**Kick-off: crop-spraying quadcopter, 20 litres**

A regional plant-protection service treats rice terraces and orchards that tractors can't reach. It is tendering for battery-powered spraying quadcopters, and we'll plan for 500 a year. We build farm sprayers. We have no composite lay-up, and final assembly is four fitters at benches.

What the tender and our own sums ask for:

- Carries 20 litres, 20 kg of liquid.
- At most 34 kg with battery and an empty tank, because two people lift it over walls.
- Hovers for 7 minutes at full weight with a fifth of the charge left. The service's chargers take 14-cell lithium packs, 51.8 V nominal.
- Full thrust at least 1.7 times full weight, for gusts on slopes.
- Sprays at least 7 litres a minute, with droplet size adjustable from the transmitter during flight.
- Holds its height over uneven crop and senses obstacles ahead.
- Folds by hand, without tools, into the service's transport cases: 950 x 900 x 850 mm inside.
- Survives a 40 mm free drop onto firm ground with a full tank.
- Tank and battery change without tools. The battery must not connect the wrong way round. A full tank, set down by itself, stands on a slope of 1 in 8.
- A crew replaces a damaged arm in the field within 30 minutes, using hand tools.
- Works from 0 to 40 °C in its own chemical mist, and is hosed down daily.

The lowest compliant bid wins, so works cost should be 6,000 euros a machine, battery included. Tooling has to pay back at this volume.

Please come back with a layout, the loads behind it, and a plain statement of what still needs testing.

---

**Lifting 50 kg for seven minutes**

I start with weight. If the machine comes out near 30 kg, it takes off at about 50 kg, so each rotor hovers at 124 N. Smaller propellers fold more easily but cost current, since power at a given thrust goes roughly with one over the diameter.

With 914 mm propellers I expect 5.2 N m at 3,050 rpm. Four of them take 4 x 5.2 x 319 rad/s = 6.6 kW at the shafts. At 88% efficiency that is about 146 A, and pumps, atomizers and electronics add about 7 A. A 28 Ah pack, four fifths used, gives 28 x 0.8 x 60 / 153 = 8.8 minutes. With 711 mm propellers the total would be about 195 A, and the time 6.9 minutes. I take 914 mm.

The rotors sit 866 mm from the centre, 1,225 mm apart, so neighbouring tips clear by about 310 mm. Each is driven directly by an outrunner of 100 rpm per volt, which gives 0.0955 N m per amp. Peak torque of 10.6 N m needs 111 A, and the controller allows 150 A for a short time. Two 6001 bearings carry the shaft. For the structure I use 265 N of thrust per rotor, the peak in cold air.

A composite blade is out, as we have no lay-up. Nylon takes up water and softens, so I mould the blades solid in 40% glass-filled PPS. I estimate a pull of 4.7 kN per blade at 4,300 rpm, and I don't want to trust plastic round a bolt with that. A 3.04 mm tang of 7075 is moulded in. Its weakest section, across the two keying holes, has (22 - 10) x 3.04 = 36.5 mm², so it averages 129 MPa at most. The peaks at the holes' edges, and fatigue, come on top and are still to be calculated.

**A tank that lifts out upward**

A tank slung under the frame hangs the liquid low and has to come out from below. I let it drop through the frame instead. Its lower part is 280 mm wide and passes between two side beams 286 mm apart; its 350 mm shoulders rest on them. The liquid's centre then lies near the arms' plane and 17 mm ahead of the rotors' centre, so emptying hardly moves the balance. The battery stands behind, the pumps and avionics sit in front.

A moulded carbon body would be lighter, but we can't make it, and the price rules out buying it. The frame is two pairs of 3.04 mm laser-cut 6061 plates, 50 mm apart, on four corner blocks and two sawn 50 x 25 x 2 box beams. None of this needs a large tool. The tank is rotomoulded HDPE, because a blow mould is hard to pay back on 500 tanks.

Quarter-turn latches hold tank and battery. Two rails off the pack's middle guide it onto its socket, and stop a reversed pack more than 140 mm short.

**Folding the arms into the case**

From hinge to rotor an arm is 548 mm long. Folded straight down it would hit the ground, which is 458 mm below. Folded flat along the sides, front and rear arms would collide, since their hinges are only about 450 mm apart. So the pins lean: the rear arms swing forward and down, the front arms back and up. The tubes snap into clips about 110 mm below and above the frame's middle. The blades pivot to lie along the arms.

The arm is a bought carbon tube, 36 x 32 mm. The same tube in aluminium weighs 135 g more, over half a kilo on four arms. At the sleeve's end 265 N x 453 mm = 120 N m, which is 70 MPa in the plain tube.

At the hinge the moment is 265 N x 548 mm = 145 N m. An over-centre latch is quicker, but it pulls on one side only and wear shows as play at the rotor. I use two half rings that overlap, with one 8 degree cone round both and a threaded collar that wedges them together. I estimate that it holds 230 N m. The price is time: the collar grips 18 mm of overlap, so each arm takes ten turns of a 2 mm thread.

Leads and hose run inside the tube and pass the hinge in one piece, held by a rubber boot. In the tube they form a spiral, which I expect to give 150 mm where a fold takes 103 mm. Each arm unplugs inside the frame at two power plugs, one signal plug and a hose union. Eight M4 screws then free it.

**Drops of a chosen size**

With pressure nozzles, drop size follows flow. A spinning disc sets it by speed, so I hang a 62 mm acetal disc under each rotor, in the downwash, with its own motor running up to 8,000 rpm. A boom would have to fold too. Each atomizer hangs on a 75 mm rubber stalk that gives at a knock. A stainless pipe carries the liquid past the aluminium housing.

Two diaphragm pumps of 4 litres a minute share a carrier under the nose. One radar looks down for height, and two look ahead.

**Legs, wiring and pieces made by the thousand**

The legs are 20 x 2 mm 6061 tube, bent in the softer T4 state at 60 mm radius and then aged to T6 for strength. A 40 mm drop brings 50.5 x 9.81 x 0.04 = 20 J. I estimate that they spring back from 30 J.

Most pieces of an arm are needed 2,000 times a year, which speaks for moulds and a die. The pod housing is die-cast with draft all round, so that the die simply opens and shuts. Skid clamps, stowage clips and atomizer guards are glass-filled nylon. Stators, magnet rings, controllers, radars and connectors are bought.

The distribution board lies on the rear deck under a gasketed cover. Four screws open it to its plugs and lugs. With four fitters, I have the arms built on the bench, then screwed on and plugged in before their propellers are fitted. Covers, tank, battery and latches come last.

**Check against the brief**

- Payload: drawn for 20 litres, with 0.4 of air. Rotomoulded walls and shrinkage vary, so the first tanks have to be measured, and the mould enlarged if they hold less.
- Mass: met by calculation. Battery 9.1, four arms with rotors 10.1, the rest 11.3: 30.5 kg against 34.
- Hover time and chargers: 8.8 minutes by calculation, to be tested; the pack is 14-cell, 51.8 V, met.
- Thrust: 4 x 247 N against 495 N is 2.0 times by calculation, to be tested on a stand.
- Spray rate: to be tested. The pumps are rated for 8 litres a minute, but the 1.8 mm jets throttle them; what they deliver at the jets' pressure must be worked out first. Droplet range, and its setting from the transmitter in flight: to be tested.
- Height and obstacles: to be tested.
- Folded size: I estimate 830 x 800 x 740 mm, to be tested on the first machine. So is freeing the collars with wet hands; they also have slots for a hook spanner, but the brief allows no tools, so if hands can't free them the cone must be made steeper.
- Drop: to be tested.
- Tank and battery changes: met, by hand; the pack can't connect reversed. The tank's feet have 50 mm of flat each way under a centre of mass 262 mm up, so on stiff feet it would tip at 10.8 degrees; 1 in 8 is 7.1. How far the rubber gives on a slope is to be tested.
- Arm change in 30 minutes: to be tested.
- Temperature, mist and wash-down: to be tested. Most metal is anodised aluminium, the battery cradle included, or stainless steel. Some screws, as on propellers and atomizers, are carbon steel. Only blackened, they would rust, and a rusted screw can release a blade, so they are zinc-flake coated, at the same strength. A test in the mist has to show how long the coating lasts, and set when the screws are replaced. The motors' circlips are still blackened spring steel, which rusts; they must become stainless before release.
- Cost: not costed. Laser-cut plates, sawn beams, the rotomoulded tank, bought tubes and four like pods serve it. Whether that makes 6,000 euros, whether the tooling pays back and whether four fitters manage 500 a year remain open until they are costed.

Weak spots: the hinge's ear bears an estimated 205 MPa under full thrust, so it goes on the test rig first. 6061-T6 yields at about 275 MPa, only 1.3 times that, and a broken ear brings the machine down, so the sleeves are 7075-T73, extruded solid and bored out. That yields at about 400 MPa, 1.95 times the load, at a higher price. That leaves out fatigue, so the ear's life under flight loads needs its own sum before release. Folding is slow, and the rear arms must go first. At 15 degrees of pitch the jets share the flow about 53 to 47. There is no stop button; the transmitter disarms the motors, and pulling the pack isolates everything. Nobody should reach between turning propellers for it, so when the link fails the flight controller lands the machine, if it is flying, and then stops the rotors by itself; that is to be tested too. Like most quadcopters, it doesn't stay up on three rotors. The flight controller must therefore keep it inside a set boundary, clear of people. By what distance is still to be worked out, from speed, height and how far the machine can stray with a dead rotor, and until then this need is missed. Field edges may stay unsprayed.

The model below doesn't have this boundary yet, and its release waits for it.

design.py (build123d, millimetres) builds the pieces and their assembly, and ends with product, the parts list, where each made piece names the folder of its shop programs. Its other words: bodies: what moves as one, the first standing still; joins: how the copies of a body hold; joints: a tree, each at 0 in the pose drawn; stops: copies that meet at the end of a range; followers: pushed along until they touch; cables: drawn only; order: each copy with the way it comes from, and how far; show: about six seconds of the product at work; yearly: how many are made in a year; spec: the ratings, loads, sizes and flows of such a product; drives: what moves each axis; tools: tool points with their payload; balances: it walks, flies, swims or balances. Part 1 of 5:

FILE: design.py
"""Four-rotor crop sprayer: 20 litre tank, 914 mm folding propellers, four centrifugal atomizers. The nose points to -y."""
from functools import cache
from math import acos, cos, degrees, radians, sin, sqrt, tan

from build123d import *


# ---- Frame: two plate sandwiches on corner blocks, tied by two side beams
ARM_Z = 458
FRAME_H, PLATE_T = 50, 3.04
FRAME_BOT, FRAME_TOP = ARM_Z - FRAME_H / 2, ARM_Z + FRAME_H / 2
BELLY, DECK = FRAME_BOT - PLATE_T, FRAME_TOP + PLATE_T
BEAM_X, BEAM_W, BEAM_L, BEAM_WALL = 155.5, 25, 320, 2
BEAM_FACE = BEAM_X + BEAM_W / 2
LEG_Y, BEAM_BOLT_DY = 141, 10
BEAM_BOLT_Y = (LEG_Y - BEAM_BOLT_DY, LEG_Y + BEAM_BOLT_DY)
SPACER_D, SPACER_BORE = 8, 5.6  # crush tubes in the beams
BLOCK_R, BLOCK_L, BLOCK_W = 244, 34, 56
BLOCK_BOLTS = [(x, y) for x in (8, 26) for y in (-22, 22)]
ANTENNA_X, ANTENNA_Y, STUD_L = 17, 6, 12
SPIGOT_D, SPIGOT_L, SPIGOT_SEAT, LEAD_BORE = 42, 27, 28.5, 32  # the hinge boot's flange lies between the spigot's end and its seat
FRONT_EDGE, REAR_EDGE, FRONT_TIP, TAIL = -118, 84, -268, 300
BAY_X, BAY_Y, BAY_HOOK = 88, (95.5, 200.5), 70  # battery bay
CLEAR = {3: 3.4, 4: 4.5, 5: 5.5, 6: 6.6, 8: 9}
PITCH = {3: 0.5, 4: 0.7, 5: 0.8, 6: 1, 8: 1.25}
TAP_DRILL = {3: 2.5, 4: 3.3, 5: 4.2, 6: 5, 8: 6.8}
LEAD_IN = 0.5

# ---- Arm hinge. Its own axes: x along the arm from the pin, y the way it folds, z square to both
HINGE_R, HINGE_E, HINGE_LEAN, HINGE_SKEW, FRONT_FOLD, REAR_FOLD = 318, 36, 22.5, 11.5, 136, 141
ARM_ANGLES = (-45, 45, 135, 225)  # front right, rear right, rear left, front left
ARM_ROLLS = (HINGE_LEAN, 180, 0, 180 - HINGE_LEAN)  # the front pins lean across their arms, which fold up
ARM_SKEWS = (0, HINGE_SKEW, -HINGE_SKEW, 0)  # the rear pins lean along their arms, which fold down with their atomizers outside the front legs
FOLDS = (FRONT_FOLD, REAR_FOLD, REAR_FOLD, FRONT_FOLD)
ROOT_D, ROOT_BACK, ROOT_FACE = 52, BLOCK_R + BLOCK_L - HINGE_R, -6
ROOT_SCREW_X, ROOT_SCREW_ANGLES, ROOT_SCREW_HOLE = (-31, -19), (0, 90, 180, 270), 4.1
FORK_W, LUG_R, GUSSET_X, RELIEF_R, RELIEF_DEPTH = 43, 9.5, -26, 6.5, 2.5
LAP, BUTT_GAP = 41, 0.3  # root and sleeve overlap by two solid half rings, and one cone runs round both
CONE_ANGLE = 8  # so flat that the collar wedges the arm shut, and locks itself
CONE_SLOPE = tan(radians(CONE_ANGLE))
PIN_D, PIN_L, BUSH_D, BUSH_FLANGE, BUSH_L, EAR_T, EAR_RIB, EAR_END, EAR_RAMP = 8, 40, 10, (15, 1), 7, 16, 25, 20, 60
EAR_HEEL, EAR_ROUND, EAR_ROUND_END = 50, 6.35, 13  # a sloping heel under the eye and a round foot along each flank lead the ear into the ring without a notch
HEEL_ROOM_X, HEEL_ROOM_DEPTH, HEEL_ROOM_R = -11, 2.5, 8  # a step in the fork's floor clears the heel
FORK_GAP = EAR_T + 2 * BUSH_FLANGE[1] + 0.04
DRAG_SPRING, DRAG_SPRINGS, DRAG_STACK = (18, 8.2, 0.8, 1.35), 3, 2.6  # nested under the pin's head, 2.2 kN shut the fork on the bushes: the arm swings against 3.4 N m
PIN_SEAT = (PIN_L - DRAG_STACK) / 2
SLEEVE_FROM, SLEEVE_L, SLEEVE_BORE, SLEEVE_STOP, SLEEVE_NOSE, SLEEVE_EDGE = 2, 95, 30, 44, 40, 2
LOCK_D, LOCK_PITCH, LOCK_THREAD, LOCK_TURNS, LOCK_OFF = 45, 2, (45, 76), 10, 15  # thread M45 x 2
LOCK_ALLOWANCE = 0.12  # each thread is cut so much clear on its diameters; the hard anodising takes 0.05 of it, and leaves 6H/6g
COLLAR_D, COLLAR_FROM, COLLAR_TAPER, COLLAR_END, COLLAR_NOSE = 56, 23, 70, 90, 45
TAKE_UP = 2.5  # the collar's cone runs on past the lap, for tolerance and wear
COLLAR_THREAD, COLLAR_RELIEF = 47.5, (74.5, 78.65)
COLLAR_RING, COLLAR_GROOVE = (39.5, 2), (43.2, 82.5, 85.15)  # an O-ring drags on the sleeve, so that the collar can't run back, and keeps spray out
COLLAR_SLOT, COLLAR_SLOT_X, COLLAR_NOTCH = (34, 5.556, 1.2), 48, (80, 9.525, 23.2)
TUBE_D, TUBE_BORE, TUBE_L = 36, 32, 550
TUBE_PIN, TUBE_PIN_X, TUBE_PIN_TOP = (4, 6), 64, 21  # clocks the tube, and so the rotor, while its glue sets
# Leads and hose pass the hinge in one piece. A boot in the root grips them, and its cuff shuts the slot between root and sleeve
STRANDS, STRAND_R = {"signal": (0, 4), "minus": (90, 5), "hose": (180, 6), "plus": (270, 5)}, 6  # angle from the way that the arm folds, and diameter
BOOT_HUB, BOOT_FACE, BOOT_WALL, BOOT_LIP, BOOT_END, BOOT_GRIP = (22, 10), -9, 2.2, 3.2, 16, 0.2
COIL_R, COIL_PITCH, COIL_TURNS, COIL_END = 11.5, 66, 6, -72  # in the tube they are heat-set to one spiral, which gives 150 mm and draws them back in; a fold takes 103 at most
# Each arm unplugs in the frame: its four plugs are mated in the hand, and then clipped into a rubber comb behind the nose or beside the battery
PLUG_L, PLUG_WAIST, PLUG_ROWS = 42, 8, {"hose": 18.5, "signal": 7, "upper": -5, "lower": -17}
COMB_T, COMB_Y, COMB_MOUTH, FRONT_COMB, REAR_COMB = 8, (-9, 6), 6, (67, -250), (95, 128)

# ---- Motor pod. Its own axes: x along the arm from the rotor's axis, z up from the tube's axis
MOTOR_R, STALK_X = 866, -14
CLAMP_X, CLAMP_D, CLAMP_SLIT = (-49, 31), 42, 2
WING_W, WING_Z, LUG_W, LUG_Z = 59, (18, 21), 22, -31
CLAMP_SCREW_X, CLAMP_SCREW_Z, CROSS_SCREW_X = (-43, 22), -25.5, -7
CLAMP_SLOT_X, CLAMP_SLOT = (-31, 15), (20, 3.969)
LEAD_HOLE_X, LEAD_HOLE_D, HOSE_HOLE_D = 12, 18, 16  # the arm's plugs pass one at a time
POD_X, POD_W, POD_CORNER, POD_TOP, POD_WALL, POD_ROOF = (-78, 42), 60, 6, 44, 2.5, 3
POD_COVER_T = 1.52
POD_FLOOR = WING_Z[1] + POD_COVER_T
HUMP_X, HUMP_W, HUMP_TOP = (-77, -52), 42, 52
POD_SCREWS = [(x, y) for x in (-41, 23) for y in (-25, 25)]
MOTOR_SCREWS = [(x, y) for x in (-18, 18) for y in (-18, 18)]
PHASE_X, PHASE_D, BUSH_WALL = 26, 11, 1.2  # rubber bushes line the ways of phase leads and hose
ESC_X, ESC_W, ESC_H, ESC_HEAD = (-72, 34), 40, 7, (-40, 17)  # the head, with its three sockets, ends at that x and is so high
# Each phase has a plug of its own, which passes the bush. They are mated by hand, with the housing held 50 over its place
PHASE_PLUG, PHASE_SOCKET, PHASE_Y, PHASE_Z = (7, 20), 8, (-9, 0, 9), 34
BASE_D, BASE_T, BASE_TOP, STATOR_SEAT = 68, 7, 82.5, 34
BEARING_6001, BEARING_RINGS, BEARING_Z = (12, 28, 8), (17.1, 17.7), (51, 73)
CIRCLIP = (29.4, 1.2, 1.3)  # groove for DIN 472 28 x 1.2: diameter, ring, width
# A wave spring under the lower outer ring lifts the rotor by 70 N, as its thrust does, so the upper bearing never carries less than 62 N
PRELOAD_GAP, BEARING_SHIM, BEARING_PRESS = 1.5, (22, 0.5), 0.02
CIRCLIP_TOPS = (BEARING_Z[0] - PRELOAD_GAP - BEARING_SHIM[1], BEARING_Z[1])  # under the spring's shim, and under the upper outer ring
STATOR_D, STATOR_Z, STATOR_SLOTS, WINDING = 86, (55, 75), 36, 2.5
CAN_D, CAN_BORE, CAN_Z, MAGNET_BORE = 97, 93, (52, 80), 87
BELL_BORE, BELL_UNDER, BELL_TOP, PAD_D, PAD_TOP = 89, 84, 87, 54, 91
VENTS, VENT_Z, VENT_H, VENT_CUTTER, VENT_DEPTH = 10, 81, 2.5, 25, 6.5
BASE_SLOTS, BASE_SLOT_Z, BASE_SLOT_DEPTH = 8, 46, 3
SHAFT_HEAD, SHAFT_HEAD_T, PRESS, BOND = 18, 3, 0.03, 0.06  # BOND is the play for retaining compound
HUB_L, HUB_W, HUB_T, HUB_GAP, HUB_PLATE_T = 98, 30, 6.35, 10, 3.04
HUB_SCREWS = [(x, y) for x in (-15, 15) for y in (-9, 9)]
POST_D, PIVOT_X, PIVOT_D, WASHER_D, WASHER_T = 7, 36, 10, 24, 0.5
# A tang of 7075, moulded in, takes a blade's pull of 4.7 kN at 4,300 rpm to the bush
TANG_T, TANG_W, TANG_END, TANG_BORE, TANG_KEYS, TANG_KEY_D = 3.04, 26, (30, 16), 10.1, [(21, -4.6), (21, 4.6)], 5
TANG_PIN_X, TANG_PIN_D, TANG_SHOULDER = 12.5, 3, 1.2  # two shouldered pins hold it in the mould
DISC_SPRING, SPRING_GAP = (20, 10.2, 0.5, 1.15), 0.7  # DIN 2093 C 20: outside, bore, thickness, free height; 250 N as fitted, which holds a blade by 0.8 N m
HUB_TOP = PAD_TOP + HUB_T + HUB_GAP + HUB_PLATE_T
PROP_D, NECK_W, NECK_T, NECK_L, BLADE_SWING = 914, 32, HUB_GAP - 2 * WASHER_T - SPRING_GAP, 15, 98
BLADE_Z = PAD_TOP + HUB_T + WASHER_T + NECK_T / 2
# Blade stations: radius, leading edge y and z, trailing edge y and z, thickness, bow. A rotor lifts its 124 N at 3,050 rpm, and 247 N at 4,300
BLADE = [(50, 15.5, 0, -15.5, 0, 7.6, 0), (62, 15, 0.3, -18.5, -0.1, 6.4, 0), (78, 15.5, 3, -31, -3.4, 5.3, 0.6), (96, 17, 5.5, -50, -9, 5.3, 1.6), (115, 18, 6, -60, -12, 5.3, 2.2), (140, 18, 5.5, -58, -12, 5.3, 2.2),
         (180, 16, 4.5, -51, -10, 5.3, 2.1), (250, 14, 4, -41, -6.5, 5.2, 1.9), (350, 11, 2.7, -29, -3.4, 4, 1.5), (425, 8, 1.8, -21, -1.9, 2.6, 1.1), (PROP_D / 2, 4, 1.3, -18, -1.3, 1.8, 0.8)]
# The section has its mass well forward, and is free of flutter to 5,400 rpm, warm and wet; toward the root it grows full, and blends into the neck
CHORD_SHARES, BLADE_EDGE, ROOT_BLEND = (0, 0.03, 0.1, 0.22, 0.5, 0.8, 0.94, 1), 0.9, 90
FULLNESS, ROOT_FULLNESS = (0, 0.62, 0.92, 1, 0.6, 0.18, 0.04, 0), (0, 0.6, 0.9, 1, 1, 0.86, 0.46, 0)
CONING, CONING_FROM = 1.5, 62  # degrees, and radius; the pull then takes the lift's bending off the root, which bears 30 MPa
STOWED_ROTORS = (-8, -15, -15, -8)  # they turn the folded blades away from tank and frame
HANDS = (-1, 1, -1, 1)  # 1 turns anticlockwise seen from above; neighbours turn against each other, or it could not hold its heading, so two propellers are mirrored
END_CAP_X, END_CAP_D, END_TAB_X, END_TAB, LAMP_D = (31.5, 59), 41, (40, 54), (14, -37), 20
FLUTE_ANGLES, FLUTE_D, FLUTE_DEPTH, FLUTE_FROM = (-10, 40, 90, 140, 190), 14, 1, 44

# ---- Atomizer, with z as in the pod
MOUNT, MOUNT_NECK, MOUNT_JOINT, MOUNT_BOT = (56, 40), 26, -44, -56
MOUNT_SCREWS, FLANGE_SCREWS, FLANGE_BOSS = [(20, 6), (-20, -6)], [(x, y) for x in (-23.4, 23.4) for y in (-16.2, 16.2)], 6.4
STALK_D, STALK_BORE, STALK_BOT, STALK_BEND, CONE_NECK, CONE_D, CONE_Z, RIM_Z = 22, 15, -131, 30, 19, 43, -153, -163
MOUNT_WALL, NIPPLE_L, NIPPLE_BORE, STALK_CLAMP_W = 2.4, 14, 11, 7
ATOM_D, ATOM_FLOOR, ATOM_FLOOR_T, GUARD_D, GUARD_BOT, GUARD_RIBS, GUARD_WALL = 39, -194, 3.5, 81, -205, 24, 2.2
FIN_Z, FIN_GAP, FIN_ROOT = (-171, -175, -179, -183, -187, -191), 2, 34  # the grooves' lower flanks; the fins shed the motor's 12 W at 25 K in the downwash
ATOM_SCREW_Z, ATOM_WELL, ATOM_POCKET, GUARD_SCREW_Y, GUARD_HOLE, DRAIN_D = -159, (34.6, -165), (5, 28), 14, 22, 3  # the well over the motor, and its drain
FEED_R, FEED_D, FEED_TOP, PIPE_D, PIPE_END, SPOUT = 13.5, 2.6, -157.5, 5, -202.5, (4.4, 4)  # a stainless pipe keeps the liquid off the aluminium
# Stalk and atomizer come off together with the flange: the hose's union and the lead's plug lie in the box over it, the lead in a loop
STALK_HOSE_Y, STALK_LEAD_Y, STALK_UNION, STALK_PLUG, STALK_PLUG_AT = 2.2, -3.9, (9, -53, -27), (6, -8, 8), (14, -49)
# The drip valve shuts its branch when the pump stops, and its orifice shares the flow 53 to 47 at 15 degrees of pitch. It screws off from below, behind the disc
DRIP_VALVE, DRIP_ORIFICE = (7, 14), 1.8
ATOM_MOTOR, ATOM_SCREW_Y, ATOM_SHAFT, ATOM_SEAL = (20, 28), 7.5, (5, 4, 1.5), (9, 2)
DISC_D, DISC_HUB_Z, DISC_RIM, DISC_BOT, DISC_TEETH = 62, (-209, -202), -210.5, -218, 48
DISC_FLAT, DISC_CONE, DISC_BLEND = 7, 35, 5  # the film runs over a round edge onto a flat rim, and leaves it level
BUMP_X, BUMP_D, BUMP_TOP = 28, 15, -188

# ---- Stowage clips. Their own axes: x out from the beam, y up, z through the clip
CLIP_Y, CLIP_T, CLIP_WEB, CLIP_FOOT = 114, 22, 2.2, (4, 48, 56)
CLIP_SCREWS = [(y, z) for y in (-15, 15) for z in (-21, 21)]
JAW_AT, JAW_R, JAW_BORE, JAW_ANGLE, JAW_REACH, JAW_FLARE, JAW_GROOVE = (97, 110.5), 33, 24, 2, 14, 12, 14
LINER_BORE, LINER_T, LIP_X, LIP_R, LIP_GAP = 20, 12, 10, 2.7, 32  # the lips, 4 closer than the tube is thick, hold the arm against 2 g

# ---- Landing gear
SPLAY, RAKE, LEG_D, LEG_WALL, LEG_BEND_R, SKID_HALF = 13, 27, 20, 2, 60, 198  # in T6 the legs spring back from 1.1 m/s with a full tank
FOAM_D, FOAM_UP = 38, 20
SKID_Z = FOAM_D / 2
LEG_DROP = (BELLY - SKID_Z) / cos(radians(SPLAY))
SKID_X = BEAM_X + LEG_DROP * sin(radians(SPLAY))
BEND_TANGENT = LEG_BEND_R * tan(radians(90 + RAKE) / 2)
SOCKET_HEAD, SOCKET_D, SOCKET_FLOOR, SOCKET_L, LEG_BOLT = 36, 27, 22, 58, 44
LEG_UPPER = LEG_DROP / cos(radians(RAKE)) - BEND_TANGENT - SOCKET_FLOOR
LEG_LOWER = LEG_Y + LEG_DROP * tan(radians(RAKE)) - BEND_TANGENT - SKID_HALF
LINER_D, LINER_WALL, LINER_L = 15.875, 1.5, 60
BAR_Z, BAR_D, BAR_WALL, BAR_SHORT = 242, 16, 1.5, 23
BAR_X = BEAM_X + (BELLY - BAR_Z) * tan(radians(SPLAY))
BAR_Y = LEG_Y + (BELLY - BAR_Z) / cos(radians(SPLAY)) * tan(radians(RAKE))
TEE_ANGLE = degrees(acos(-sin(radians(SPLAY)) * cos(radians(RAKE))))
TEE_WALL, TEE_LEG, TEE_BAR, TEE_BAND, TEE_SCREWS, TEE_SEAT, SPLIT = 2.8, 34, 46, (6, 0.8), (16.5, 34), 11.5, 0.4
SKID_CLAMP_L, SKID_SCREW, SKID_SEAT = 28, 14.3, 9
RADAR, RADAR_TILT, RADAR_BACK, RADAR_DROP, RADAR_SCREW_X = (64, 64, 20), 20, 26, 24, 18
RADAR_WINDOWS = [[(-45, 19), (-22, 19), (-31, 7.5)], [(-17, 18), (-27, 4), (-17, -5), (-12, 4)]]
TERRAIN, TERRAIN_DROP, TERRAIN_SCREW_X, SADDLE_D = (56, 44, 14), 34, 6.5, 12  # the height radar looks straight down from behind the forward one

# ---- Covers
COVER_WALL, COVER_DRAFT, NOSE_Y, COVER_BACK = 2.4, 1.5, -326, -116
CANOPY_PLAN = [(62, NOSE_Y), (132, -311), (171, -236), (161, COVER_BACK)]
CANOPY_RIM, CANOPY_ROUND, CANOPY_CORNERS, BROW_R = (447, FRAME_BOT), 8, (120, 14, 14, 8), 3
# The roof across: y; x and z of the ridge's edge and of its foot; z of the shoulder half way and at its end
ROOF = [(-328, 51, 531.5, 63, 498.5, 482, 482), (-279, 49, 555.5, 63.5, 526.5, 517, 503), (-230, 47, 579.5, 64, 554, 539, 513), (-112, 47, 586.5, 63, 556.5, 539.5, 516)]
RIDGE_R, FOOT_R, SHOULDER_X, SEAM_STEP, ROOF_RECESS = 22, 10, (118, 178), 0.8, (50, -206, -160, 0.8)
CANOPY_NOTCH_Y, CANOPY_NOTCH_Z = -222, 492
CANOPY_BOSSES = [(s * x, y) for s in (1, -1) for x, y in ((126, -132), (144, -238))]
PANEL_W, PANEL_TOP, PANEL_R, PANEL_BORDER = 88, 517, 18, (9, 0.5)
PANEL_SCREWS = [(39, 474), (-39, 474)]
TRAY_T, TRAY_TOP, TRAY_BACK = 2.2, 456, -226
TRAY_FLOOR = FRAME_BOT + TRAY_T
NOSE_RADAR, NOSE_RADAR_Y, NOSE_SCREW_X, RADAR_EAR_T = (68, 16, 60), -311, 25, 3
REAR_PLAN, REAR_TOP = [(151, 204), (161, 236), (129, TAIL)], 528
REAR_BOSSES = [(s * x, y) for s in (1, -1) for x, y in ((142, 234), (114, 284))]
# The distribution board lies on the deck under the rear cover, the power module in the bay under it
LEAD_WINDOW, MODULE_WINDOW = (108, 131, 219, 273), (-58, 58, 239, 292)
# Both rooms are sealed: foam gaskets at their three joints, and a rubber block round the leads of each side
GASKET_W, FOAM_T, FOAM_GAP = 6.5, 2, 1.4
REAR_NOTCH_X, REAR_NOTCH_TOP, SEAL_Y, SEAL_T = (109, 141), 478, 206.5, 7
POWER_WAYS, PUMP_WAY, SUPPLY_WAY, SEAL_Z = (115.6, 121.8, 128, 134.2), 127, 134, (444, 472)
INSERT_D, INSERT_L = 5, 8

# ---- Tank. Its own y is measured from its middle
TANK_Y, TANK_HALF_Y, TANK_WALL, TANK_ROUND = -17, 95, 3, 7
TANK_UPPER, TANK_LOWER = (175, 31, 44), (140, 25, 48)  # half width, corner cut in x and in y
TANK_BOT, TANK_TOP, TANK_BEVEL = 250, 646, 18
TIE_D, TIE_WAIST, TIE_ROUND = 48, 40, 9  # a tube, moulded through at the frame's height, ties front and back: full, they bulge less than 1 at the plates, which stand 6 off
HANDLE = [(-152, 638), (-97, 697), (9, 697), (84, 652), (84, 638), (52, 638), (1, 674), (-87, 674), (-120, 638)]
HANDLE_W, NECK_TILT, NECK_D, NECK_AT, NECK_H = 28, 30, 112, (147.5, 691), 88
RECESS, SUMP, SUMP_Y, OUTLET_Z, OUTLET_D = (60, 28, 325), (42, 17, 214), (-28, 22), 232, 16
FOOT_X, STUB, FOOT_H, FOOT_WALL = 94, (28, 104, 14), 53, 3
GROOVE_DEPTH, GROOVE_H, GROOVE_EDGE, SEAT_Y, SEAT_H, SEAT_PLAY = 13, 16, 4, (56, 82), 32, 0.2  # the latches' grooves, and four seats at the tank's corners
OUTLET_THREAD, STRAINER, OUTLET_RISE, COUPLING_Z = (22, 1.5, 3, 13), (30, 28), 33, (20, 34, 50)  # the strainer's cap screws off; its coupling shuts when the hose is pulled
CAP_D, CAP_SKIRT, CAP_WALL, CAP_DISH, CAP_RIM, GASKET_T = 119, 24, 2.6, 8, (125, 3.4), 2
FILLER_D, CAP_PITCH, CAP_RELIEF, CAP_BORE, CAP_TURNS = 114, 3, (-13, -7), 110, 5.5  # thread M114 x 3 of the filler ring
VENT_D, VENT_Y, GASKET_SQUEEZE = 6, 14, 0.5

# ---- Battery, latches and boards
PACK, PACK_Z = (172, 102, 296), 278
PACK_Y = sum(BAY_Y) / 2
CRADLE_T, CRADLE_LIP, BEND_R = 1.52, 24, 2
CRADLE_SCREWS = [(s * 103, PACK_Y + d) for s in (1, -1) for d in (-34, 34)]
GUIDE, GUIDE_Y, GUIDE_Z, GUIDE_SCREW_Z = (5, 10, 132), 36, 290, (12, 120)
SOCKET, SOCKET_SCREW_X, PACK_LEAD_X, PACK_LEAD_D = (76, 30, 14), 30, 15, 11
PACK_LATCH_X, LATCH_NOSE, LATCH_GRIP, LATCH_HUB, LATCH_LIFT, LATCH_TURN = 106, 26, 20, 7.3, 1, 90
RIVET_NUT, LATCH_PIVOT, LATCH_SPRING = (7, 10), (6, 4), (11, 6.4, 0.5, 1.3)
DETENT_R, DETENT_HOLE, PLUNGER, DETENT_BALL = 10.5, 4, (6, 6), 5  # the ball drops 1 into a hole at shut and at open
STOP_R, STOP_PIN = 9.5, (3, 8)
BOARD, BOARD_Y, BOARD_POST = (170, 72, 2), 250, (4.2, 8)
BOARD_Z = FRAME_TOP + BOARD_POST[1]
BOARD_SCREWS = [(x, y) for x in (-79, 79) for y in (-30, 30)]
MOTOR_PLUGS, SMALL_PLUGS, PACK_LEAD_Y = [(x, y) for x in (72, -72) for y in (-12, 12)], [(52, -22), (-52, -22), (52, 14)], -24
PLUG_PITCH, PLUG_END, MOTOR_PIN, PIN_BACK, SMALL_PLUG_H, PAD_T = 10.9, 28, 5, 6, 16, 2
GLAND_D, GLANDS = 20, [(s * PACK_LEAD_X, BOARD_Y + PACK_LEAD_Y) for s in (1, -1)]  # they grip the battery leads, whose lugs are screwed to the board
TERMINAL, TERMINAL_Y, PALM_T, LUG_HOLE = (12, 9), -6, 2.5, 14  # the lugs stand in slots, so the board draws out backward
PLUG_OUT = 8  # every unit's leads end in keyed, sealed plugs; socket and plug stand out so far
UNITS = {"Flight controller": (0, -180, 46, 73, 18), "Satellite receiver": (-82, -190, 44, 58, 15), "Radio": (82, -190, 40, 56, 13), "Power module": (0, 265, 56, 44, 16)}
MODULE_Z, MODULE_INPUT_Y = FRAME_BOT + 9, 278
UNIT_Z, FC_FRONT_X, FC_BACK_X, AERIAL_Y = DECK + 9, (0, -10, 10), 14, (-198, -210)
FC_SIDE = {"front arm": (-150, 0), "rear arm": (-159, 0), "supply": (-168, 5), "radar": (-178, 5), "link": (-200, 0)}  # the flight controller's sockets on each side: y, and height over UNIT_Z

# ---- Pumps and camera under the nose
SHEET_T, STANDOFF_L = 1.9, 25
CARRIER, CARRIER_Y = (240, 72, 13), -209
CARRIER_TOP = BELLY - STANDOFF_L
CARRIER_POSTS = [(x, y) for x in (-46, 46) for y in (-232, -186)]
PUMP_X, PUMP_Y, PUMP_Z, PUMP_HEAD, PUMP_MOTOR = 87, -209, 366, (56, -262, -236), (46, -160)
PUMP_SCREWS = [(x, y) for x in (-14, 14) for y in (-18, 18)]
GUARD, PUMP_PAD_T = (62, 70, 46), 3  # the guard's legs are shorter than it is wide
METER, METER_SCREW_X = (56, 44, 28), 18
CAMERA, CAMERA_Y, CAMERA_Z, CAMERA_LUG = (94, 42, 26), -270, 378, 22
HANGER_Y, HANGER_W, HANGER_FOOT, HANGER_SCREW_X = -258, 16, 24, 27
TRAY_SCREWS = [(s * x, y) for s in (1, -1) for x, y in ((HANGER_SCREW_X, HANGER_Y), (112, -252))]


# ---- Sketching aids
def outline(corners):
    """A flat face through corners (x, y) or (x, y, radius)."""
    turning = sum(a[0] * b[1] - a[1] * b[0] for a, b in zip(corners, [*corners[1:], corners[0]]))
    with BuildSketch() as sketch:
        Polygon(*[c[:2] for c in corners[::1 if turning > 0 else -1]], align=None)
        for x, y, radius in (c for c in corners if len(c) == 3):
            fillet(sketch.vertices().sort_by_distance((x, y, 0))[0], radius)
    return sketch.face()


def both_sides(half):
    """The corners of a right half, and their mirror images."""
    return [*half, *[(-c[0], *c[1:]) for c in half[::-1]]]


def oblong(x0, x1, y0, y1, radius=None):
    return outline([(x, y, radius) if radius else (x, y) for x, y in ((x0, y0), (x1, y0), (x1, y1), (x0, y1))])


def level(z, x=0, y=0):
    return Plane(origin=(x, y, z))


def turn(profile, plane=Plane.XY, mode=Mode.ADD):
    """Revolves corners (radius, height) about the plane's normal."""
    revolve(plane.location * Plane.XZ.location * outline(profile), Axis(plane.origin, plane.z_dir), mode=mode)


def peg(d, z0, z1, plane=Plane.XY, draft=0, mode=Mode.ADD):
    """A cylinder, d across at z0, that narrows toward z1 by the draft."""
    turn([(0, z0), (d / 2, z0), (d / 2 - abs(z1 - z0) * tan(radians(draft)), z1), (0, z1)], plane, mode)


def prism(face, z0, z1, plane=Plane.XY, draft=0, mode=Mode.ADD):
    """Extrudes a flat face from z0 to z1, narrowing by the draft."""
    extrude(plane.offset(z0) * face, z1 - z0, taper=draft, mode=mode)


def pierce(points, d, plane=Plane.XY):
    """Holes right through, along the plane's normal."""
    with BuildSketch(plane) as holes:
        with Locations(*points):
            Circle(d / 2)
    extrude(holes.sketch, 1000, both=True, mode=Mode.SUBTRACT)


def hole(at, along, d, depth):
    return dict(at=tuple(at), along=tuple(along), d=d, depth=depth)


def tapped(at, along, size, thread, depth):
    return dict(hole(at, along, TAP_DRILL[size], depth), tap=size, tap_depth=thread)


def reamed(at, along, d, depth):
    return dict(hole(at, along, d - 0.2, depth), ream=d)


def drill(holes):
    """Drilled holes with their points; threads at the major diameter."""
    for h in holes:
        plane, r, depth = Plane(origin=h["at"], z_dir=h["along"]), h.get("ream", h["d"]) / 2, h["depth"]
        mouth = [(h["tap"] / 2, -1), (h["tap"] / 2, h["tap_depth"]), (r, h["tap_depth"])] if "tap" in h else [(r, -1)]
        turn([(0, -1), *mouth, (r, depth), (0, depth + 0.6 * r)], plane, Mode.SUBTRACT)


def polar(radius, angle):
    return radius * cos(radians(angle)), radius * sin(radians(angle))


def inset_face(face, inset):
    return Face(face.outer_wire().offset_2d(-inset, Kind.INTERSECTION)) if inset else face


def inset_plan(corners, inset):
    return inset_face(outline(corners), inset)


DOWN, UP = (0, 0, -1), (0, 0, 1)
ALONG_X = Plane.YZ
ALONG_Y = Plane(origin=(0, 0, 0), x_dir=(1, 0, 0), z_dir=(0, -1, 0))  # sketch x and y are x and z; its normal is -y


# ---- Frame
def corner_point(x, y, angle):
    """A place on a corner block, in the frame's x and y."""
    p = Vector(BLOCK_R + x, y).rotate(Axis.Z, angle)
    return p.X, p.Y


def plate_corner(way):
    """The plates' edge round the right corner block; way is -1 in front and 1 behind."""
    tips = [corner_point(BLOCK_L, y, 45) for y in (-BLOCK_W / 2, BLOCK_W / 2)]
    return [(BEAM_FACE, way * (BEAM_FACE - BLOCK_W / sqrt(2)), 6), *[(x, way * y, 2) for x, y in tips]]


def paired(*windows):
    """Windows on the right, and their mirror images."""
    return [w for near, far, *along in windows for w in ((near, far, *along), (-far, -near, *along))]


def frame_holes(way):
    pierce([corner_point(x, y, way * a) for a in (45, 135) for x, y in BLOCK_BOLTS] + [(s * BEAM_X, way * y) for s in (1, -1) for y in BEAM_BOLT_Y], CLEAR[5])


def front_plate(tip, windows):
    prism(outline(both_sides([(BEAM_FACE, FRONT_EDGE, 3), *plate_corner(-1), (158, -217, 6), (154, -248, 8), (120, tip, 20)])), 0, PLATE_T)
    frame_holes(-1)
    pierce([corner_point(ANTENNA_X, s * ANTENNA_Y, s * 45 - 90) for s in (1, -1)], CLEAR[8])
    for window in windows:  # lead ways and lightening
        prism(oblong(*window, 8), 0, PLATE_T, mode=Mode.SUBTRACT)


def make_front_lower_plate():
    with BuildPart() as p:
        front_plate(FRONT_TIP, [(-30, 30, -222, -182), *paired((20, 108, -168, -130), (64, 134, -216, -182), (76, 104, -256, -228))])
        pierce(CARRIER_POSTS + TRAY_SCREWS, CLEAR[4])
        pierce(CANOPY_BOSSES, 10)  # the driver's way to the canopy screws
    return p.part


def make_front_upper_plate():
    with BuildPart() as p:
        front_plate(FRONT_TIP + 10, [(-110, 110, -246, -226), *paired((26, 106, -154, -128), (112, 138, -214, -156), (21, 61, -216, -164))])
        pierce(CANOPY_BOSSES, CLEAR[4])
    return p.part


def rear_plate(windows):
    bay = [(BAY_X, BAY_Y[1], 3), (BAY_X, BAY_Y[0], 3), (BAY_HOOK, BAY_Y[0], 3), (BAY_HOOK, REAR_EDGE, 3)]
    prism(outline(both_sides([*bay, (BEAM_FACE, REAR_EDGE, 3), *plate_corner(1), (*REAR_PLAN[1], 10), (*REAR_PLAN[2], 10)])), 0, PLATE_T)
    frame_holes(1)
    pierce(REAR_BOSSES, CLEAR[4])
    for window in windows:  # lead ways and lightening
        prism(oblong(*window, 6), 0, PLATE_T, mode=Mode.SUBTRACT)


def make_rear_lower_plate():
    with BuildPart() as p:
        rear_plate(paired((113, 139, 122, 174)))
        pierce(CRADLE_SCREWS, CLEAR[4])
        pierce(GLANDS, GLAND_D + 0.4)
    return p.part


def latch_holes(seat, depth):
    """For a latch's rivet nut, detent and stop pin."""
    ways = ((hole, 0, RIVET_NUT[0]), (reamed, DETENT_R, PLUNGER[0]), (reamed, -STOP_R, STOP_PIN[0]))
    return [kind((seat * Pos(0, y, 0)).position, -Plane(seat).z_dir, d, depth) for kind, y, d in ways]


DECK_LATCH_HOLES = [h for s in (1, -1) for h in latch_holes(Pos(s * PACK_LATCH_X, PACK_Y, PLATE_T) * Rot(0, 0, 90 + 90 * s), PLATE_T + 2)]


def make_rear_upper_plate():
    with BuildPart() as p:
        rear_plate([MODULE_WINDOW, *paired(LEAD_WINDOW, (66, 100, 230, 270), (116, 139, 96, 176))])
        pierce([(x, BOARD_Y + y) for x, y in BOARD_SCREWS], BOARD_POST[0])
        pierce(GLANDS, LUG_HOLE)
        drill(DECK_LATCH_HOLES)
    return p.part


BEAM_HOLES = [hole((0, s * y, FRAME_H / 2), DOWN, d, depth) for s in (1, -1) for y in BEAM_BOLT_Y for d, depth in ((SPACER_D + 0.2, 4), (CLEAR[5], FRAME_H + 2))]
BEAM_HOLES += [tapped((BEAM_W / 2, s * CLIP_Y + y, z), (-1, 0, 0), 4, 4, 6) for s in (1, -1) for z, y in CLIP_SCREWS]  # the clips' screws are tightened to 0.8 N m and end flush, clear of the leads
BEAM_HOLES += latch_holes(Pos(0, 0, -FRAME_H / 2) * Rot(0, 180, 0), 4)


def make_side_beam():
    with BuildPart() as p:
        Box(BEAM_W, BEAM_L, FRAME_H)
        Box(BEAM_W - 2 * BEAM_WALL, BEAM_L, FRAME_H - 2 * BEAM_WALL, mode=Mode.SUBTRACT)
        drill(BEAM_HOLES)
    return p.part


def tube(d, bore, length, holes=()):
    """A length of round tube or a washer, standing on z = 0."""
    with BuildPart() as p:
        with BuildSketch():
            Circle(d / 2)
            Circle(bore / 2, mode=Mode.SUBTRACT)
        extrude(amount=length)
        drill(holes)
    return p.part


def make_beam_spacer():
    return tube(SPACER_D, SPACER_BORE, FRAME_H - BEAM_WALL)


def radial(x, radius, angle):
    """A place on a cylinder about x, and the way in from there."""
    y, z = polar(1, angle)
    return (x, radius * y, radius * z), (0, -y, -z)


def block_holes(hand):
    """hand is 1 at the front right and -1 at the front left, where the antennas stand, and 0 at the rear."""
    ring = [tapped(*radial(BLOCK_L + x - ROOT_BACK, SPIGOT_D / 2, hand * HINGE_LEAN + a), 4, 7, 9) for x in ROOT_SCREW_X for a in ROOT_SCREW_ANGLES]
    studs = [tapped((ANTENNA_X, hand * ANTENNA_Y, s * FRAME_H / 2), (0, 0, -s), 8, 13, 16) for s in (1, -1) if hand]
    return ring + studs + [hole((x, y, FRAME_H / 2), DOWN, CLEAR[5], FRAME_H + 2) for x, y in BLOCK_BOLTS]


SPIGOT_FIT = SPIGOT_D - 0.06


def corner_block(hand):
    with BuildPart() as p:
        prism(oblong(-BLOCK_W / 2, BLOCK_W / 2, -FRAME_H / 2, FRAME_H / 2), 0, BLOCK_L, ALONG_X)
        end, r = BLOCK_L + SPIGOT_L, SPIGOT_FIT / 2
        turn([(0, BLOCK_L), (r, BLOCK_L), (r, end - LEAD_IN), (r - LEAD_IN, end), (0, end)], ALONG_X)
        pierce([(0, 0)], LEAD_BORE, ALONG_X)
        drill(block_holes(hand))
    return p.part


def make_right_corner_block():
    return corner_block(1)


def make_left_corner_block():
    return corner_block(-1)


def make_rear_corner_block():
    return corner_block(0)


# ---- Arm hinge
RIB_TOP, RIB_END, EAR_R = HINGE_E - LUG_R, HINGE_E + LUG_R + 1, LUG_R - 0.5
EAR_FOOT = RIB_TOP - 0.3


def pin_plane(skew):
    """Square to the hinge's pin."""
    return Plane(Rot(0, skew, 0))


def cone_r(x):
    return ROOT_D / 2 - (x - COLLAR_FROM) * CONE_SLOPE


def hinge_section(bore, rib):
    """An extruded section, in y and z: a ring with the rib that gives the fork or the ear."""
    with BuildSketch() as s:
        Circle(ROOT_D / 2)
        add(oblong(0, RIB_END, -rib / 2, rib / 2))
        Circle(bore / 2, mode=Mode.SUBTRACT)
    return s.face()


def root_side():
    """The hinge root seen along its pin: gusset, lug, the relief behind the sleeve, and the half ring."""
    back, end, top = ROOT_BACK - 8, LAP + 8, HINGE_E + LUG_R
    return outline([(back, -ROOT_D), (end, -ROOT_D), (end, 0), (11, 0), (4, -RELIEF_DEPTH, RELIEF_R), (ROOT_FACE, -RELIEF_DEPTH, RELIEF_R), (ROOT_FACE, RIB_TOP, RELIEF_R),
                    (LUG_R, RIB_TOP, LUG_R - 0.6), (LUG_R, top, LUG_R - 0.01), (-4.5, top, LUG_R), (GUSSET_X, RIB_TOP, RELIEF_R), (back, RIB_TOP)])


ROOT_HOLES = [hole(*radial(x, ROOT_D / 2 if a else RIB_TOP, a), ROOT_SCREW_HOLE, 7) for x in ROOT_SCREW_X for a in ROOT_SCREW_ANGLES]
SPOT_FACE_D = 2 * LUG_R + 1


def heel_room():
    """The step in the fork's floor, seen from over the lugs."""
    half, end = FORK_GAP / 2, 2 * LUG_R
    return outline([(end, -half), (end, half), (HEEL_ROOM_X, half, HEEL_ROOM_R), (HEEL_ROOM_X, -half, HEEL_ROOM_R)])


def hinge_root(skew):
    pin = pin_plane(skew)
    with BuildPart() as p:
        prism(hinge_section(LEAD_BORE, FORK_W), ROOT_BACK, LAP, ALONG_X)
        prism(root_side(), -ROOT_D, ROOT_D, pin, mode=Mode.INTERSECT)
        r, seat = SPIGOT_D / 2, ROOT_BACK + SPIGOT_SEAT
        turn([(0, ROOT_BACK), (r + LEAD_IN, ROOT_BACK), (r, ROOT_BACK + LEAD_IN), (r, seat), (0, seat)], ALONG_X, Mode.SUBTRACT)
        turn([(ROOT_D / 2, COLLAR_FROM), (ROOT_D, COLLAR_FROM), (ROOT_D, LAP), (cone_r(LAP), LAP)], ALONG_X, Mode.SUBTRACT)
        prism(oblong(ROOT_BACK, LAP, RIB_TOP, RIB_END), -FORK_GAP / 2, FORK_GAP / 2, pin, mode=Mode.SUBTRACT)
        prism(heel_room(), -RIB_TOP, HEEL_ROOM_DEPTH - RIB_TOP, Plane(pin.location * ALONG_Y.location), mode=Mode.SUBTRACT)
        for s in (1, -1):
            peg(SPOT_FACE_D, s * PIN_SEAT, s * ROOT_D, pin.shift_origin((0, HINGE_E, 0)), mode=Mode.SUBTRACT)
        pierce([(0, HINGE_E)], PIN_D, pin)
        drill(ROOT_HOLES)
    return p.part


def make_hinge_root():
    return hinge_root(0)


def make_rear_right_root():
    return hinge_root(HINGE_SKEW)


def make_rear_left_root():
    return hinge_root(-HINGE_SKEW)


def ear_side():
    """The ear seen along the pin: its eye, and a ramp down to the ring."""
    x, y = polar(EAR_R, 90 - EAR_RAMP)
    foot, end = x + (HINGE_E + y - EAR_FOOT) / tan(radians(EAR_RAMP)), EAR_END + 4
    with BuildSketch() as s:
        add(outline([(-EAR_R, EAR_FOOT - 1), (end, EAR_FOOT - 1), (end, EAR_FOOT), (foot, EAR_FOOT, RELIEF_R), (x, HINGE_E + y), (-EAR_R, HINGE_E)]))
        with Locations((0, HINGE_E)):
            Circle(EAR_R)
    return s.face()


def heel_y(x):
    """The heel's slope, which is tangent to the eye."""
    return HINGE_E - EAR_R / cos(radians(EAR_HEEL)) - x * tan(radians(EAR_HEEL))


SLEEVE_BACK, BUTT = -EAR_R - 2, LAP + BUTT_GAP
SLEEVE_OUTSIDE = [(SLEEVE_NOSE / 2 - 0.8, SLEEVE_L), (SLEEVE_NOSE / 2, SLEEVE_L - 2.5), (SLEEVE_NOSE / 2, LOCK_THREAD[1]), (LOCK_D / 2 - 1.5, LOCK_THREAD[1]), (LOCK_D / 2, LOCK_THREAD[1] - 1.5),
                  (LOCK_D / 2, BUTT), (cone_r(BUTT), BUTT), (ROOT_D / 2, COLLAR_FROM), (ROOT_D / 2, EAR_END)]
SLEEVE_INSIDE = [(TUBE_D / 2 + 0.06 + LEAD_IN, SLEEVE_L), (TUBE_D / 2 + 0.06, SLEEVE_L - LEAD_IN), (TUBE_D / 2 + 0.06, SLEEVE_STOP)]


def tube_pin_hole(skew):
    """It meets one of the tube's two holes, whichever corner the arm is for."""
    return reamed(*radial(TUBE_PIN_X, LOCK_D / 2, -HINGE_LEAN * skew / HINGE_SKEW), TUBE_PIN[0], 6)


def hinge_sleeve(skew):
    """Its section is extruded solid, and bored out."""
    pin = pin_plane(skew)
    with BuildPart() as p:
        prism(hinge_section(SLEEVE_BORE, EAR_RIB), SLEEVE_BACK, SLEEVE_L, ALONG_X)
        prism(oblong(-ROOT_D, EAR_FOOT, -ROOT_D, ROOT_D), SLEEVE_BACK, SLEEVE_L, ALONG_X, mode=Mode.INTERSECT)
        prism(ear_side(), -EAR_T / 2, EAR_T / 2, pin)
        prism(outline([(SLEEVE_BACK, -ROOT_D), (SLEEVE_FROM, -ROOT_D), (SLEEVE_FROM, heel_y(SLEEVE_FROM), EAR_ROUND), (SLEEVE_BACK, heel_y(SLEEVE_BACK))]), -ROOT_D, ROOT_D, mode=Mode.SUBTRACT)
        for s in (1, -1):  # the flanks' round feet
            foot = Plane(pin.location * Pos(EAR_ROUND_END, EAR_FOOT, s * (EAR_T / 2 + EAR_ROUND)) * ALONG_X.location)
            peg(2 * EAR_ROUND, -ROOT_D, 0, foot, mode=Mode.SUBTRACT)
            with Locations(foot):
                Sphere(EAR_ROUND, mode=Mode.SUBTRACT)
        prism(oblong(-ROOT_D, 0, -ROOT_D, ROOT_D), SLEEVE_BACK, BUTT, ALONG_X, mode=Mode.SUBTRACT)
        turn([*SLEEVE_OUTSIDE, (ROOT_D, EAR_END), (ROOT_D, SLEEVE_L)], ALONG_X, Mode.SUBTRACT)
        turn([(0, SLEEVE_L), *SLEEVE_INSIDE, (0, SLEEVE_STOP)], ALONG_X, Mode.SUBTRACT)
        r = SLEEVE_BORE / 2  # the edge that the leads bend over is broken
        turn([(0, SLEEVE_FROM), (r + SLEEVE_EDGE, SLEEVE_FROM), (r, SLEEVE_FROM + SLEEVE_EDGE), (0, SLEEVE_FROM + SLEEVE_EDGE)], ALONG_X, Mode.SUBTRACT)
        pierce([(0, HINGE_E)], BUSH_D, pin)
        drill([tube_pin_hole(skew)])
    return p.part


def make_hinge_sleeve():
    return hinge_sleeve(0)


def make_rear_right_sleeve():
    return hinge_sleeve(HINGE_SKEW)


def make_rear_left_sleeve():
    return hinge_sleeve(-HINGE_SKEW)


def collar_inside(thread_d=LOCK_D):
    """The collar's bore from its mouth: the cone that wedges root and sleeve together, thread and nose."""
    neck, nose, start = cone_r(LAP + TAKE_UP), SLEEVE_NOSE / 2 + 0.15, COLLAR_THREAD - 1.5
    return [(ROOT_D / 2 + 0.4, COLLAR_FROM), (cone_r(COLLAR_FROM + LEAD_IN), COLLAR_FROM + LEAD_IN), (neck, LAP + TAKE_UP), (neck, start), (thread_d / 2, start + neck - thread_d / 2),
            (thread_d / 2, COLLAR_RELIEF[1]), (nose, COLLAR_RELIEF[1]), (nose, COLLAR_END)]


COLLAR_OUTSIDE = [(COLLAR_NOSE / 2, COLLAR_END), (COLLAR_D / 2, COLLAR_TAPER), (COLLAR_D / 2, COLLAR_FROM + LEAD_IN), (COLLAR_D / 2 - LEAD_IN, COLLAR_FROM)]
COLLAR_RELIEF_D = LOCK_D + 0.6


def make_lock_collar():
    with BuildPart() as p:
        turn(collar_inside() + COLLAR_OUTSIDE, ALONG_X)
        peg(COLLAR_RELIEF_D, *COLLAR_RELIEF, ALONG_X, mode=Mode.SUBTRACT)
        peg(*COLLAR_GROOVE, ALONG_X, mode=Mode.SUBTRACT)
        (length, width, depth), (start, notch, floor) = COLLAR_SLOT, COLLAR_NOTCH
        for side in (1, -1):  # slots for a hook spanner, and notches in the nose
            for x, r, size in ((COLLAR_SLOT_X, COLLAR_D / 2 - depth, (length, width)), (start + notch, floor, (2 * notch, notch))):
                with BuildSketch(Plane(origin=(x, side * r, 0), x_dir=(1, 0, 0), z_dir=(0, side, 0))):
                    SlotOverall(*size)
                extrude(amount=5, mode=Mode.SUBTRACT)
    return p.part


BOOT_FLANGE = (ROOT_BACK + SPIGOT_L, ROOT_BACK + SPIGOT_SEAT)
BOOT_BACK = BOOT_FLANGE[0] - BOOT_HUB[1]


def make_hinge_boot():
    """Rubber. It is threaded on the arm's leads before their plugs are soldered, and a clamp on its hub takes the spiral's pull. The cuff's lip presses into the sleeve's mouth."""
    (back, front), hub, cuff, flange = BOOT_FLANGE, BOOT_HUB[0] / 2, LEAD_BORE / 2 + BOOT_GRIP, SPIGOT_D / 2 - 0.5
    with BuildPart() as p:
        turn([(0, BOOT_BACK), (hub, BOOT_BACK), (hub, back), (flange, back), (flange, front), (cuff, front), (cuff, BOOT_END), (cuff - BOOT_WALL, BOOT_END), (cuff - BOOT_WALL, BOOT_FACE, 2), (0, BOOT_FACE)], ALONG_X)
        prism(oblong(0, ROOT_D, -ROOT_D, ROOT_D), BOOT_LIP, BOOT_END, ALONG_X, mode=Mode.SUBTRACT)
        for angle, d in STRANDS.values():
            pierce([polar(STRAND_R, angle)], d - BOOT_GRIP, ALONG_X)
    return p.part

def make_plug_comb():
    """Rubber, bonded between two frame plates. An arm's plugs lie along x, and their waists snap in from +y."""
    (back, front), high, mouth = COMB_Y, FRAME_H / 2 + 0.2, COMB_MOUTH / 2
    with BuildPart() as p:
        with BuildSketch(ALONG_X):
            add(oblong(back, front, -high, high))
            with Locations(*[(0, z) for z in PLUG_ROWS.values()]):
                Circle(PLUG_WAIST / 2 - 0.1, mode=Mode.SUBTRACT)
                add(outline([(0, -mouth), (front - 2, -mouth), (front, -mouth - 1), (front, mouth + 1), (front - 2, mouth), (0, mouth)]), mode=Mode.SUBTRACT)
        extrude(amount=COMB_T / 2, both=True)
    return p.part


def arm_plug(d):
    """A mated pair of plugs or a hose union, along x, with a waist for its clip."""
    half = [(0, PLUG_L / 2), (d / 2 - 1, PLUG_L / 2), (d / 2, PLUG_L / 2 - 2), (d / 2, COMB_T / 2 + 0.2), (PLUG_WAIST / 2, COMB_T / 2 + 0.2)]
    with BuildPart() as p:
        turn([*half, *[(r, -x) for r, x in half[::-1]]], ALONG_X)
    return p.part


def inline(d, start, end):
    """A mated pair of plugs or a union, along z."""
    with BuildPart() as p:
        turn([(0, start), (d / 2 - 1, start), (d / 2, start + 2), (d / 2, end - 2), (d / 2 - 1, end), (0, end)])
    return p.part


TUBE_FROM = HINGE_R + SLEEVE_STOP - MOTOR_R


def make_arm_tube():
    """Roll-wrapped carbon tube, in the pod's axes. An outer ply of glass keeps the carbon off the aluminium."""
    with BuildPart() as p:
        turn([(TUBE_BORE / 2, TUBE_FROM), (TUBE_D / 2, TUBE_FROM), (TUBE_D / 2, TUBE_FROM + TUBE_L), (TUBE_BORE / 2, TUBE_FROM + TUBE_L)], ALONG_X)
        peg(LEAD_HOLE_D, 0, TUBE_D, level(0, LEAD_HOLE_X), mode=Mode.SUBTRACT)
        peg(HOSE_HOLE_D, 0, -TUBE_D, level(0, STALK_X), mode=Mode.SUBTRACT)
        pierce([(CROSS_SCREW_X, 0)], 3.3, ALONG_Y)
        drill([hole(*radial(HINGE_R + TUBE_PIN_X - MOTOR_R, TUBE_D / 2, a), TUBE_PIN[0] + 0.05, 4) for a in (HINGE_LEAN, 180 - HINGE_LEAN)])
    return p.part


# ---- Stowage clips
JAW = Plane(origin=(*JAW_AT, 0), x_dir=(*polar(1, JAW_ANGLE), 0), z_dir=UP)
CLIP_EDGES = (((10, 24), (69, 125)), ((20, -24), (104, 80)))


def lattice(bays=3, rib=1.6):
    """The pockets between the clip's crossed ribs; the last ones end at the jaw."""
    upper, lower = [[Vector(a) + (Vector(b) - Vector(a)) * (i / bays) for i in range(bays + 1)] for a, b in (((10.9, 22.7), (70.4, 124.6)), ((19.3, -22.7), (109, 88.5)))]
    cells = [(Vector(3, 22.7), Vector(3, -22.7), lower[0], upper[0])]
    for a, b, c, d in zip(upper, upper[1:], lower[1:], lower):
        middle = (a + b + c + d) / 4
        cells += [(a, b, middle), (b, c, middle), (c, d, middle), (d, a, middle)]
    with BuildSketch() as pockets:
        for cell in cells[:-3] + cells[-2:]:
            add(inset_plan([(v.X, v.Y) for v in cell], rib / 2))
        with Locations(JAW_AT):
            Circle(JAW_R - 0.9, mode=Mode.SUBTRACT)
        fillet(pockets.vertices(), 0.5)
    return pockets.faces()


def flared(half, x):
    """Half the width of the jaw's mouth, which opens for a front arm from above and a rear one from below."""
    return half + x * tan(radians(JAW_FLARE))


def make_stowage_clip():
    thick, high, wide = CLIP_FOOT
    (a, b), (c, d) = CLIP_EDGES
    with BuildPart() as p:
        prism(outline([(1, high / 2), (*a, 3), b, JAW_AT, d, (*c, 3), (1, -high / 2)]), 0, CLIP_T / 2, draft=1)
        peg(2 * JAW_R, 0, CLIP_T / 2, JAW, draft=1)
        peg(2 * JAW_BORE, 0, CLIP_T / 2, JAW, draft=-1, mode=Mode.SUBTRACT)
        mouth = [(0, JAW_BORE - 0.1), (JAW_REACH, flared(JAW_BORE - 0.1, JAW_REACH)), (JAW_REACH, JAW_R + 4), (JAW_R + 9, JAW_R + 4)]
        prism(outline([*mouth, *[(x, -y) for x, y in mouth[::-1]]]), 0, CLIP_T / 2, JAW, draft=-1, mode=Mode.SUBTRACT)
        for cell in lattice():
            prism(cell, CLIP_T / 2, CLIP_WEB / 2, draft=1, mode=Mode.SUBTRACT)
        middle = (JAW_R + JAW_BORE) / 2
        groove = JAW.location * Rot(0, 0, 90 - JAW_GROOVE) * Plane.XZ.location * outline([(middle - 1.3, CLIP_WEB / 2), (middle + 1.3, CLIP_WEB / 2), (middle + 1.5, CLIP_T / 2), (middle - 1.5, CLIP_T / 2)])
        revolve(groove, Axis(JAW.origin, UP), 180 + 2 * JAW_GROOVE, mode=Mode.SUBTRACT)
        with BuildPart():
            prism(outline([(-high / 2, 0), (high / 2, 0), (high / 2 - 1, wide / 2, 4), (-high / 2 + 1, wide / 2, 4)]), 0, thick + 1, ALONG_X)
            prism(outline([(0, 0), (thick + 0.2, 0), (thick - 0.1, wide / 2 + 1), (0, wide / 2 + 1)]), -high, high, ALONG_Y, mode=Mode.INTERSECT)
        mirror(about=Plane.XY)
        pierce(CLIP_SCREWS, CLEAR[4], ALONG_X)
    return p.part


def make_clip_liner():
    """A rubber C with two lips that the arm's tube snaps past. Its mouth lies along the tube's way in, so it is turned over for a rear arm."""
    outer, lip_y, end, way_in = JAW_BORE - 0.1, LIP_GAP / 2 + LIP_R, JAW_REACH + LIP_R, Rot(0, 0, JAW_FLARE)
    with BuildPart() as p:
        with BuildSketch():
            Circle(outer)
            add(outline([(0, -outer), (end, -flared(outer, end)), (end, flared(outer, end)), (0, outer)]))
            Circle(LINER_BORE, mode=Mode.SUBTRACT)
            add(way_in * oblong(0, JAW_R, -LINER_BORE, LINER_BORE), mode=Mode.SUBTRACT)
            with Locations(way_in * Pos(LIP_X, lip_y + 1), way_in * Pos(LIP_X, -lip_y - 1)):
                SlotCenterToCenter(2, 2 * LIP_R, rotation=90)
        extrude(amount=LINER_T / 2, both=True)
    return p.part


# ---- Motor pod
def clamp_section():
    """The extruded section of the motor clamp, in y and z: ring, wings and lug."""
    with BuildSketch() as s:
        Circle(CLAMP_D / 2)
        add(outline(both_sides([(WING_W / 2, WING_Z[1]), (WING_W / 2, WING_Z[0]), (15, WING_Z[0], 2), (15, 0)])))
        add(outline(both_sides([(LUG_W / 2, 0), (LUG_W / 2, LUG_Z, 1.5)])))
        Circle(TUBE_D / 2, mode=Mode.SUBTRACT)
    return s.face()


LUG_T = (LUG_W - CLAMP_SLIT) / 2
CLAMP_HOLES = [hole((x, y, WING_Z[1]), DOWN, CLEAR[4], 4) for x, y in POD_SCREWS]
CLAMP_HOLES += [hole((LEAD_HOLE_X, 0, WING_Z[1]), DOWN, LEAD_HOLE_D, 7), hole((STALK_X, 0, LUG_Z), UP, HOSE_HOLE_D, 16)]
CLAMP_HOLES += [tapped((STALK_X + x, y, LUG_Z), UP, 4, 8, 10) for x, y in MOUNT_SCREWS]
CLAMP_HOLES += [h for x in CLAMP_SCREW_X for h in (hole((x, LUG_W / 2, CLAMP_SCREW_Z), (0, -1, 0), CLEAR[4], LUG_T + 0.2), tapped((x, -LUG_W / 2, CLAMP_SCREW_Z), (0, 1, 0), 4, LUG_T + 1.5, LUG_T + 3))]
CLAMP_HOLES += [tapped((CROSS_SCREW_X, s * CLAMP_D / 2, 0), (0, -s, 0), 3, 5, 7) for s in (1, -1)]


def make_motor_clamp():
    with BuildPart() as p:
        prism(clamp_section(), *CLAMP_X, ALONG_X)
        with BuildSketch(ALONG_Y):
            with Locations(*[(x, 0) for x in CLAMP_SLOT_X]):
                SlotOverall(*CLAMP_SLOT, rotation=90)
        extrude(amount=CLAMP_D, both=True, mode=Mode.SUBTRACT)
        prism(oblong(-CLAMP_SLIT / 2, CLAMP_SLIT / 2, LUG_Z, 0), *CLAMP_X, ALONG_X, mode=Mode.SUBTRACT)
        drill(CLAMP_HOLES)
    return p.part


def make_pod_cover():
    with BuildPart() as p:
        prism(oblong(*POD_X, -POD_W / 2, POD_W / 2, POD_CORNER), 0, POD_COVER_T)
        pierce(POD_SCREWS, CLEAR[4])
        pierce([(LEAD_HOLE_X, 0)], LEAD_HOLE_D)
    return p.part


def pod_body(wall=0, roof=0):
    with BuildPart() as p:
        draft = 2.5 if wall else 1.5
        prism(oblong(POD_X[0] + wall, POD_X[1] - wall, wall - POD_W / 2, POD_W / 2 - wall, POD_CORNER - wall), POD_FLOOR, POD_TOP - roof, draft=draft)
        fillet(p.edges().group_by(Axis.Z)[-1], 0.8 if wall else 1.5)
        inward = wall + 0.5 * bool(wall)
        prism(oblong(HUMP_X[0] + inward, HUMP_X[1] - wall, wall - HUMP_W / 2, HUMP_W / 2 - wall, POD_CORNER - wall), POD_TOP - POD_ROOF - 1, HUMP_TOP - wall, draft=5)
        fillet(p.edges().group_by(Axis.Z)[-1], 1 if wall else 3)
    return p.part


POD_HOLES = [tapped((x, y, POD_FLOOR), UP, 4, 13, 15) for x, y in POD_SCREWS]
POD_HOLES += [hole((x, y, POD_TOP), DOWN, CLEAR[4], 4) for x, y in MOTOR_SCREWS] + [hole((PHASE_X, 0, POD_TOP), DOWN, PHASE_D, 4)]


def pod_casting():
    with BuildPart() as p:
        add(pod_body())
        add(pod_body(POD_WALL, POD_ROOF), mode=Mode.SUBTRACT)
        for x, y in POD_SCREWS:
            peg(7.4, POD_FLOOR, POD_TOP - 1, level(0, x, y), draft=-1.5)
    return p.part


def make_pod_housing():
    with BuildPart() as p:
        add(pod_casting())
        drill(POD_HOLES)
    return p.part


PHASE_SOCKETS = [ALONG_X.shift_origin((0, y, PHASE_Z)).offset(ESC_HEAD[0] - PHASE_SOCKET) for y in PHASE_Y]


def make_speed_controller():
    head_end, head_top = ESC_HEAD[0], POD_FLOOR + ESC_HEAD[1]
    with BuildPart() as p:
        prism(oblong(*ESC_X, -ESC_W / 2, ESC_W / 2, 4), POD_FLOOR, POD_FLOOR + ESC_H)
        prism(oblong(ESC_X[0], head_end, -ESC_W / 2, ESC_W / 2, 4), POD_FLOOR, head_top)
        for y in (-11, 0, 11):  # capacitors
            peg(10, head_top, HUMP_TOP - 5, level(0, sum(HUMP_X) / 2, y))
        for mouth in PHASE_SOCKETS:
            peg(PHASE_PLUG[0] - 0.02, 0, PHASE_SOCKET, mouth, mode=Mode.SUBTRACT)
    return p.part


# ---- Rotor motor
BORE_6001, OUTER_6001, WIDTH_6001 = BEARING_6001
SEAT_R, LIP_Z = (STATOR_SEAT - BOND) / 2, BEARING_Z[1] + WIDTH_6001
BASE_OUTSIDE = [(SEAT_R - LEAD_IN, BASE_TOP), (SEAT_R, BASE_TOP - LEAD_IN), (SEAT_R, STATOR_Z[0]), (SEAT_R + 2, STATOR_Z[0]), (SEAT_R + 2, POD_TOP + BASE_T),
                (BASE_D / 2, POD_TOP + BASE_T), (BASE_D / 2, POD_TOP + LEAD_IN), (BASE_D / 2 - LEAD_IN, POD_TOP)]
TIGHT_R = (OUTER_6001 - BEARING_PRESS) / 2  # the lower outer ring slides in 28 H7, the upper one is pressed into 28 N7
BASE_INSIDE = [(OUTER_6001 / 2 + LEAD_IN, POD_TOP), (OUTER_6001 / 2, POD_TOP + LEAD_IN), (OUTER_6001 / 2, BEARING_Z[1] - 1), (TIGHT_R, BEARING_Z[1] - 0.5), (TIGHT_R, LIP_Z), (12, LIP_Z), (12, BASE_TOP)]
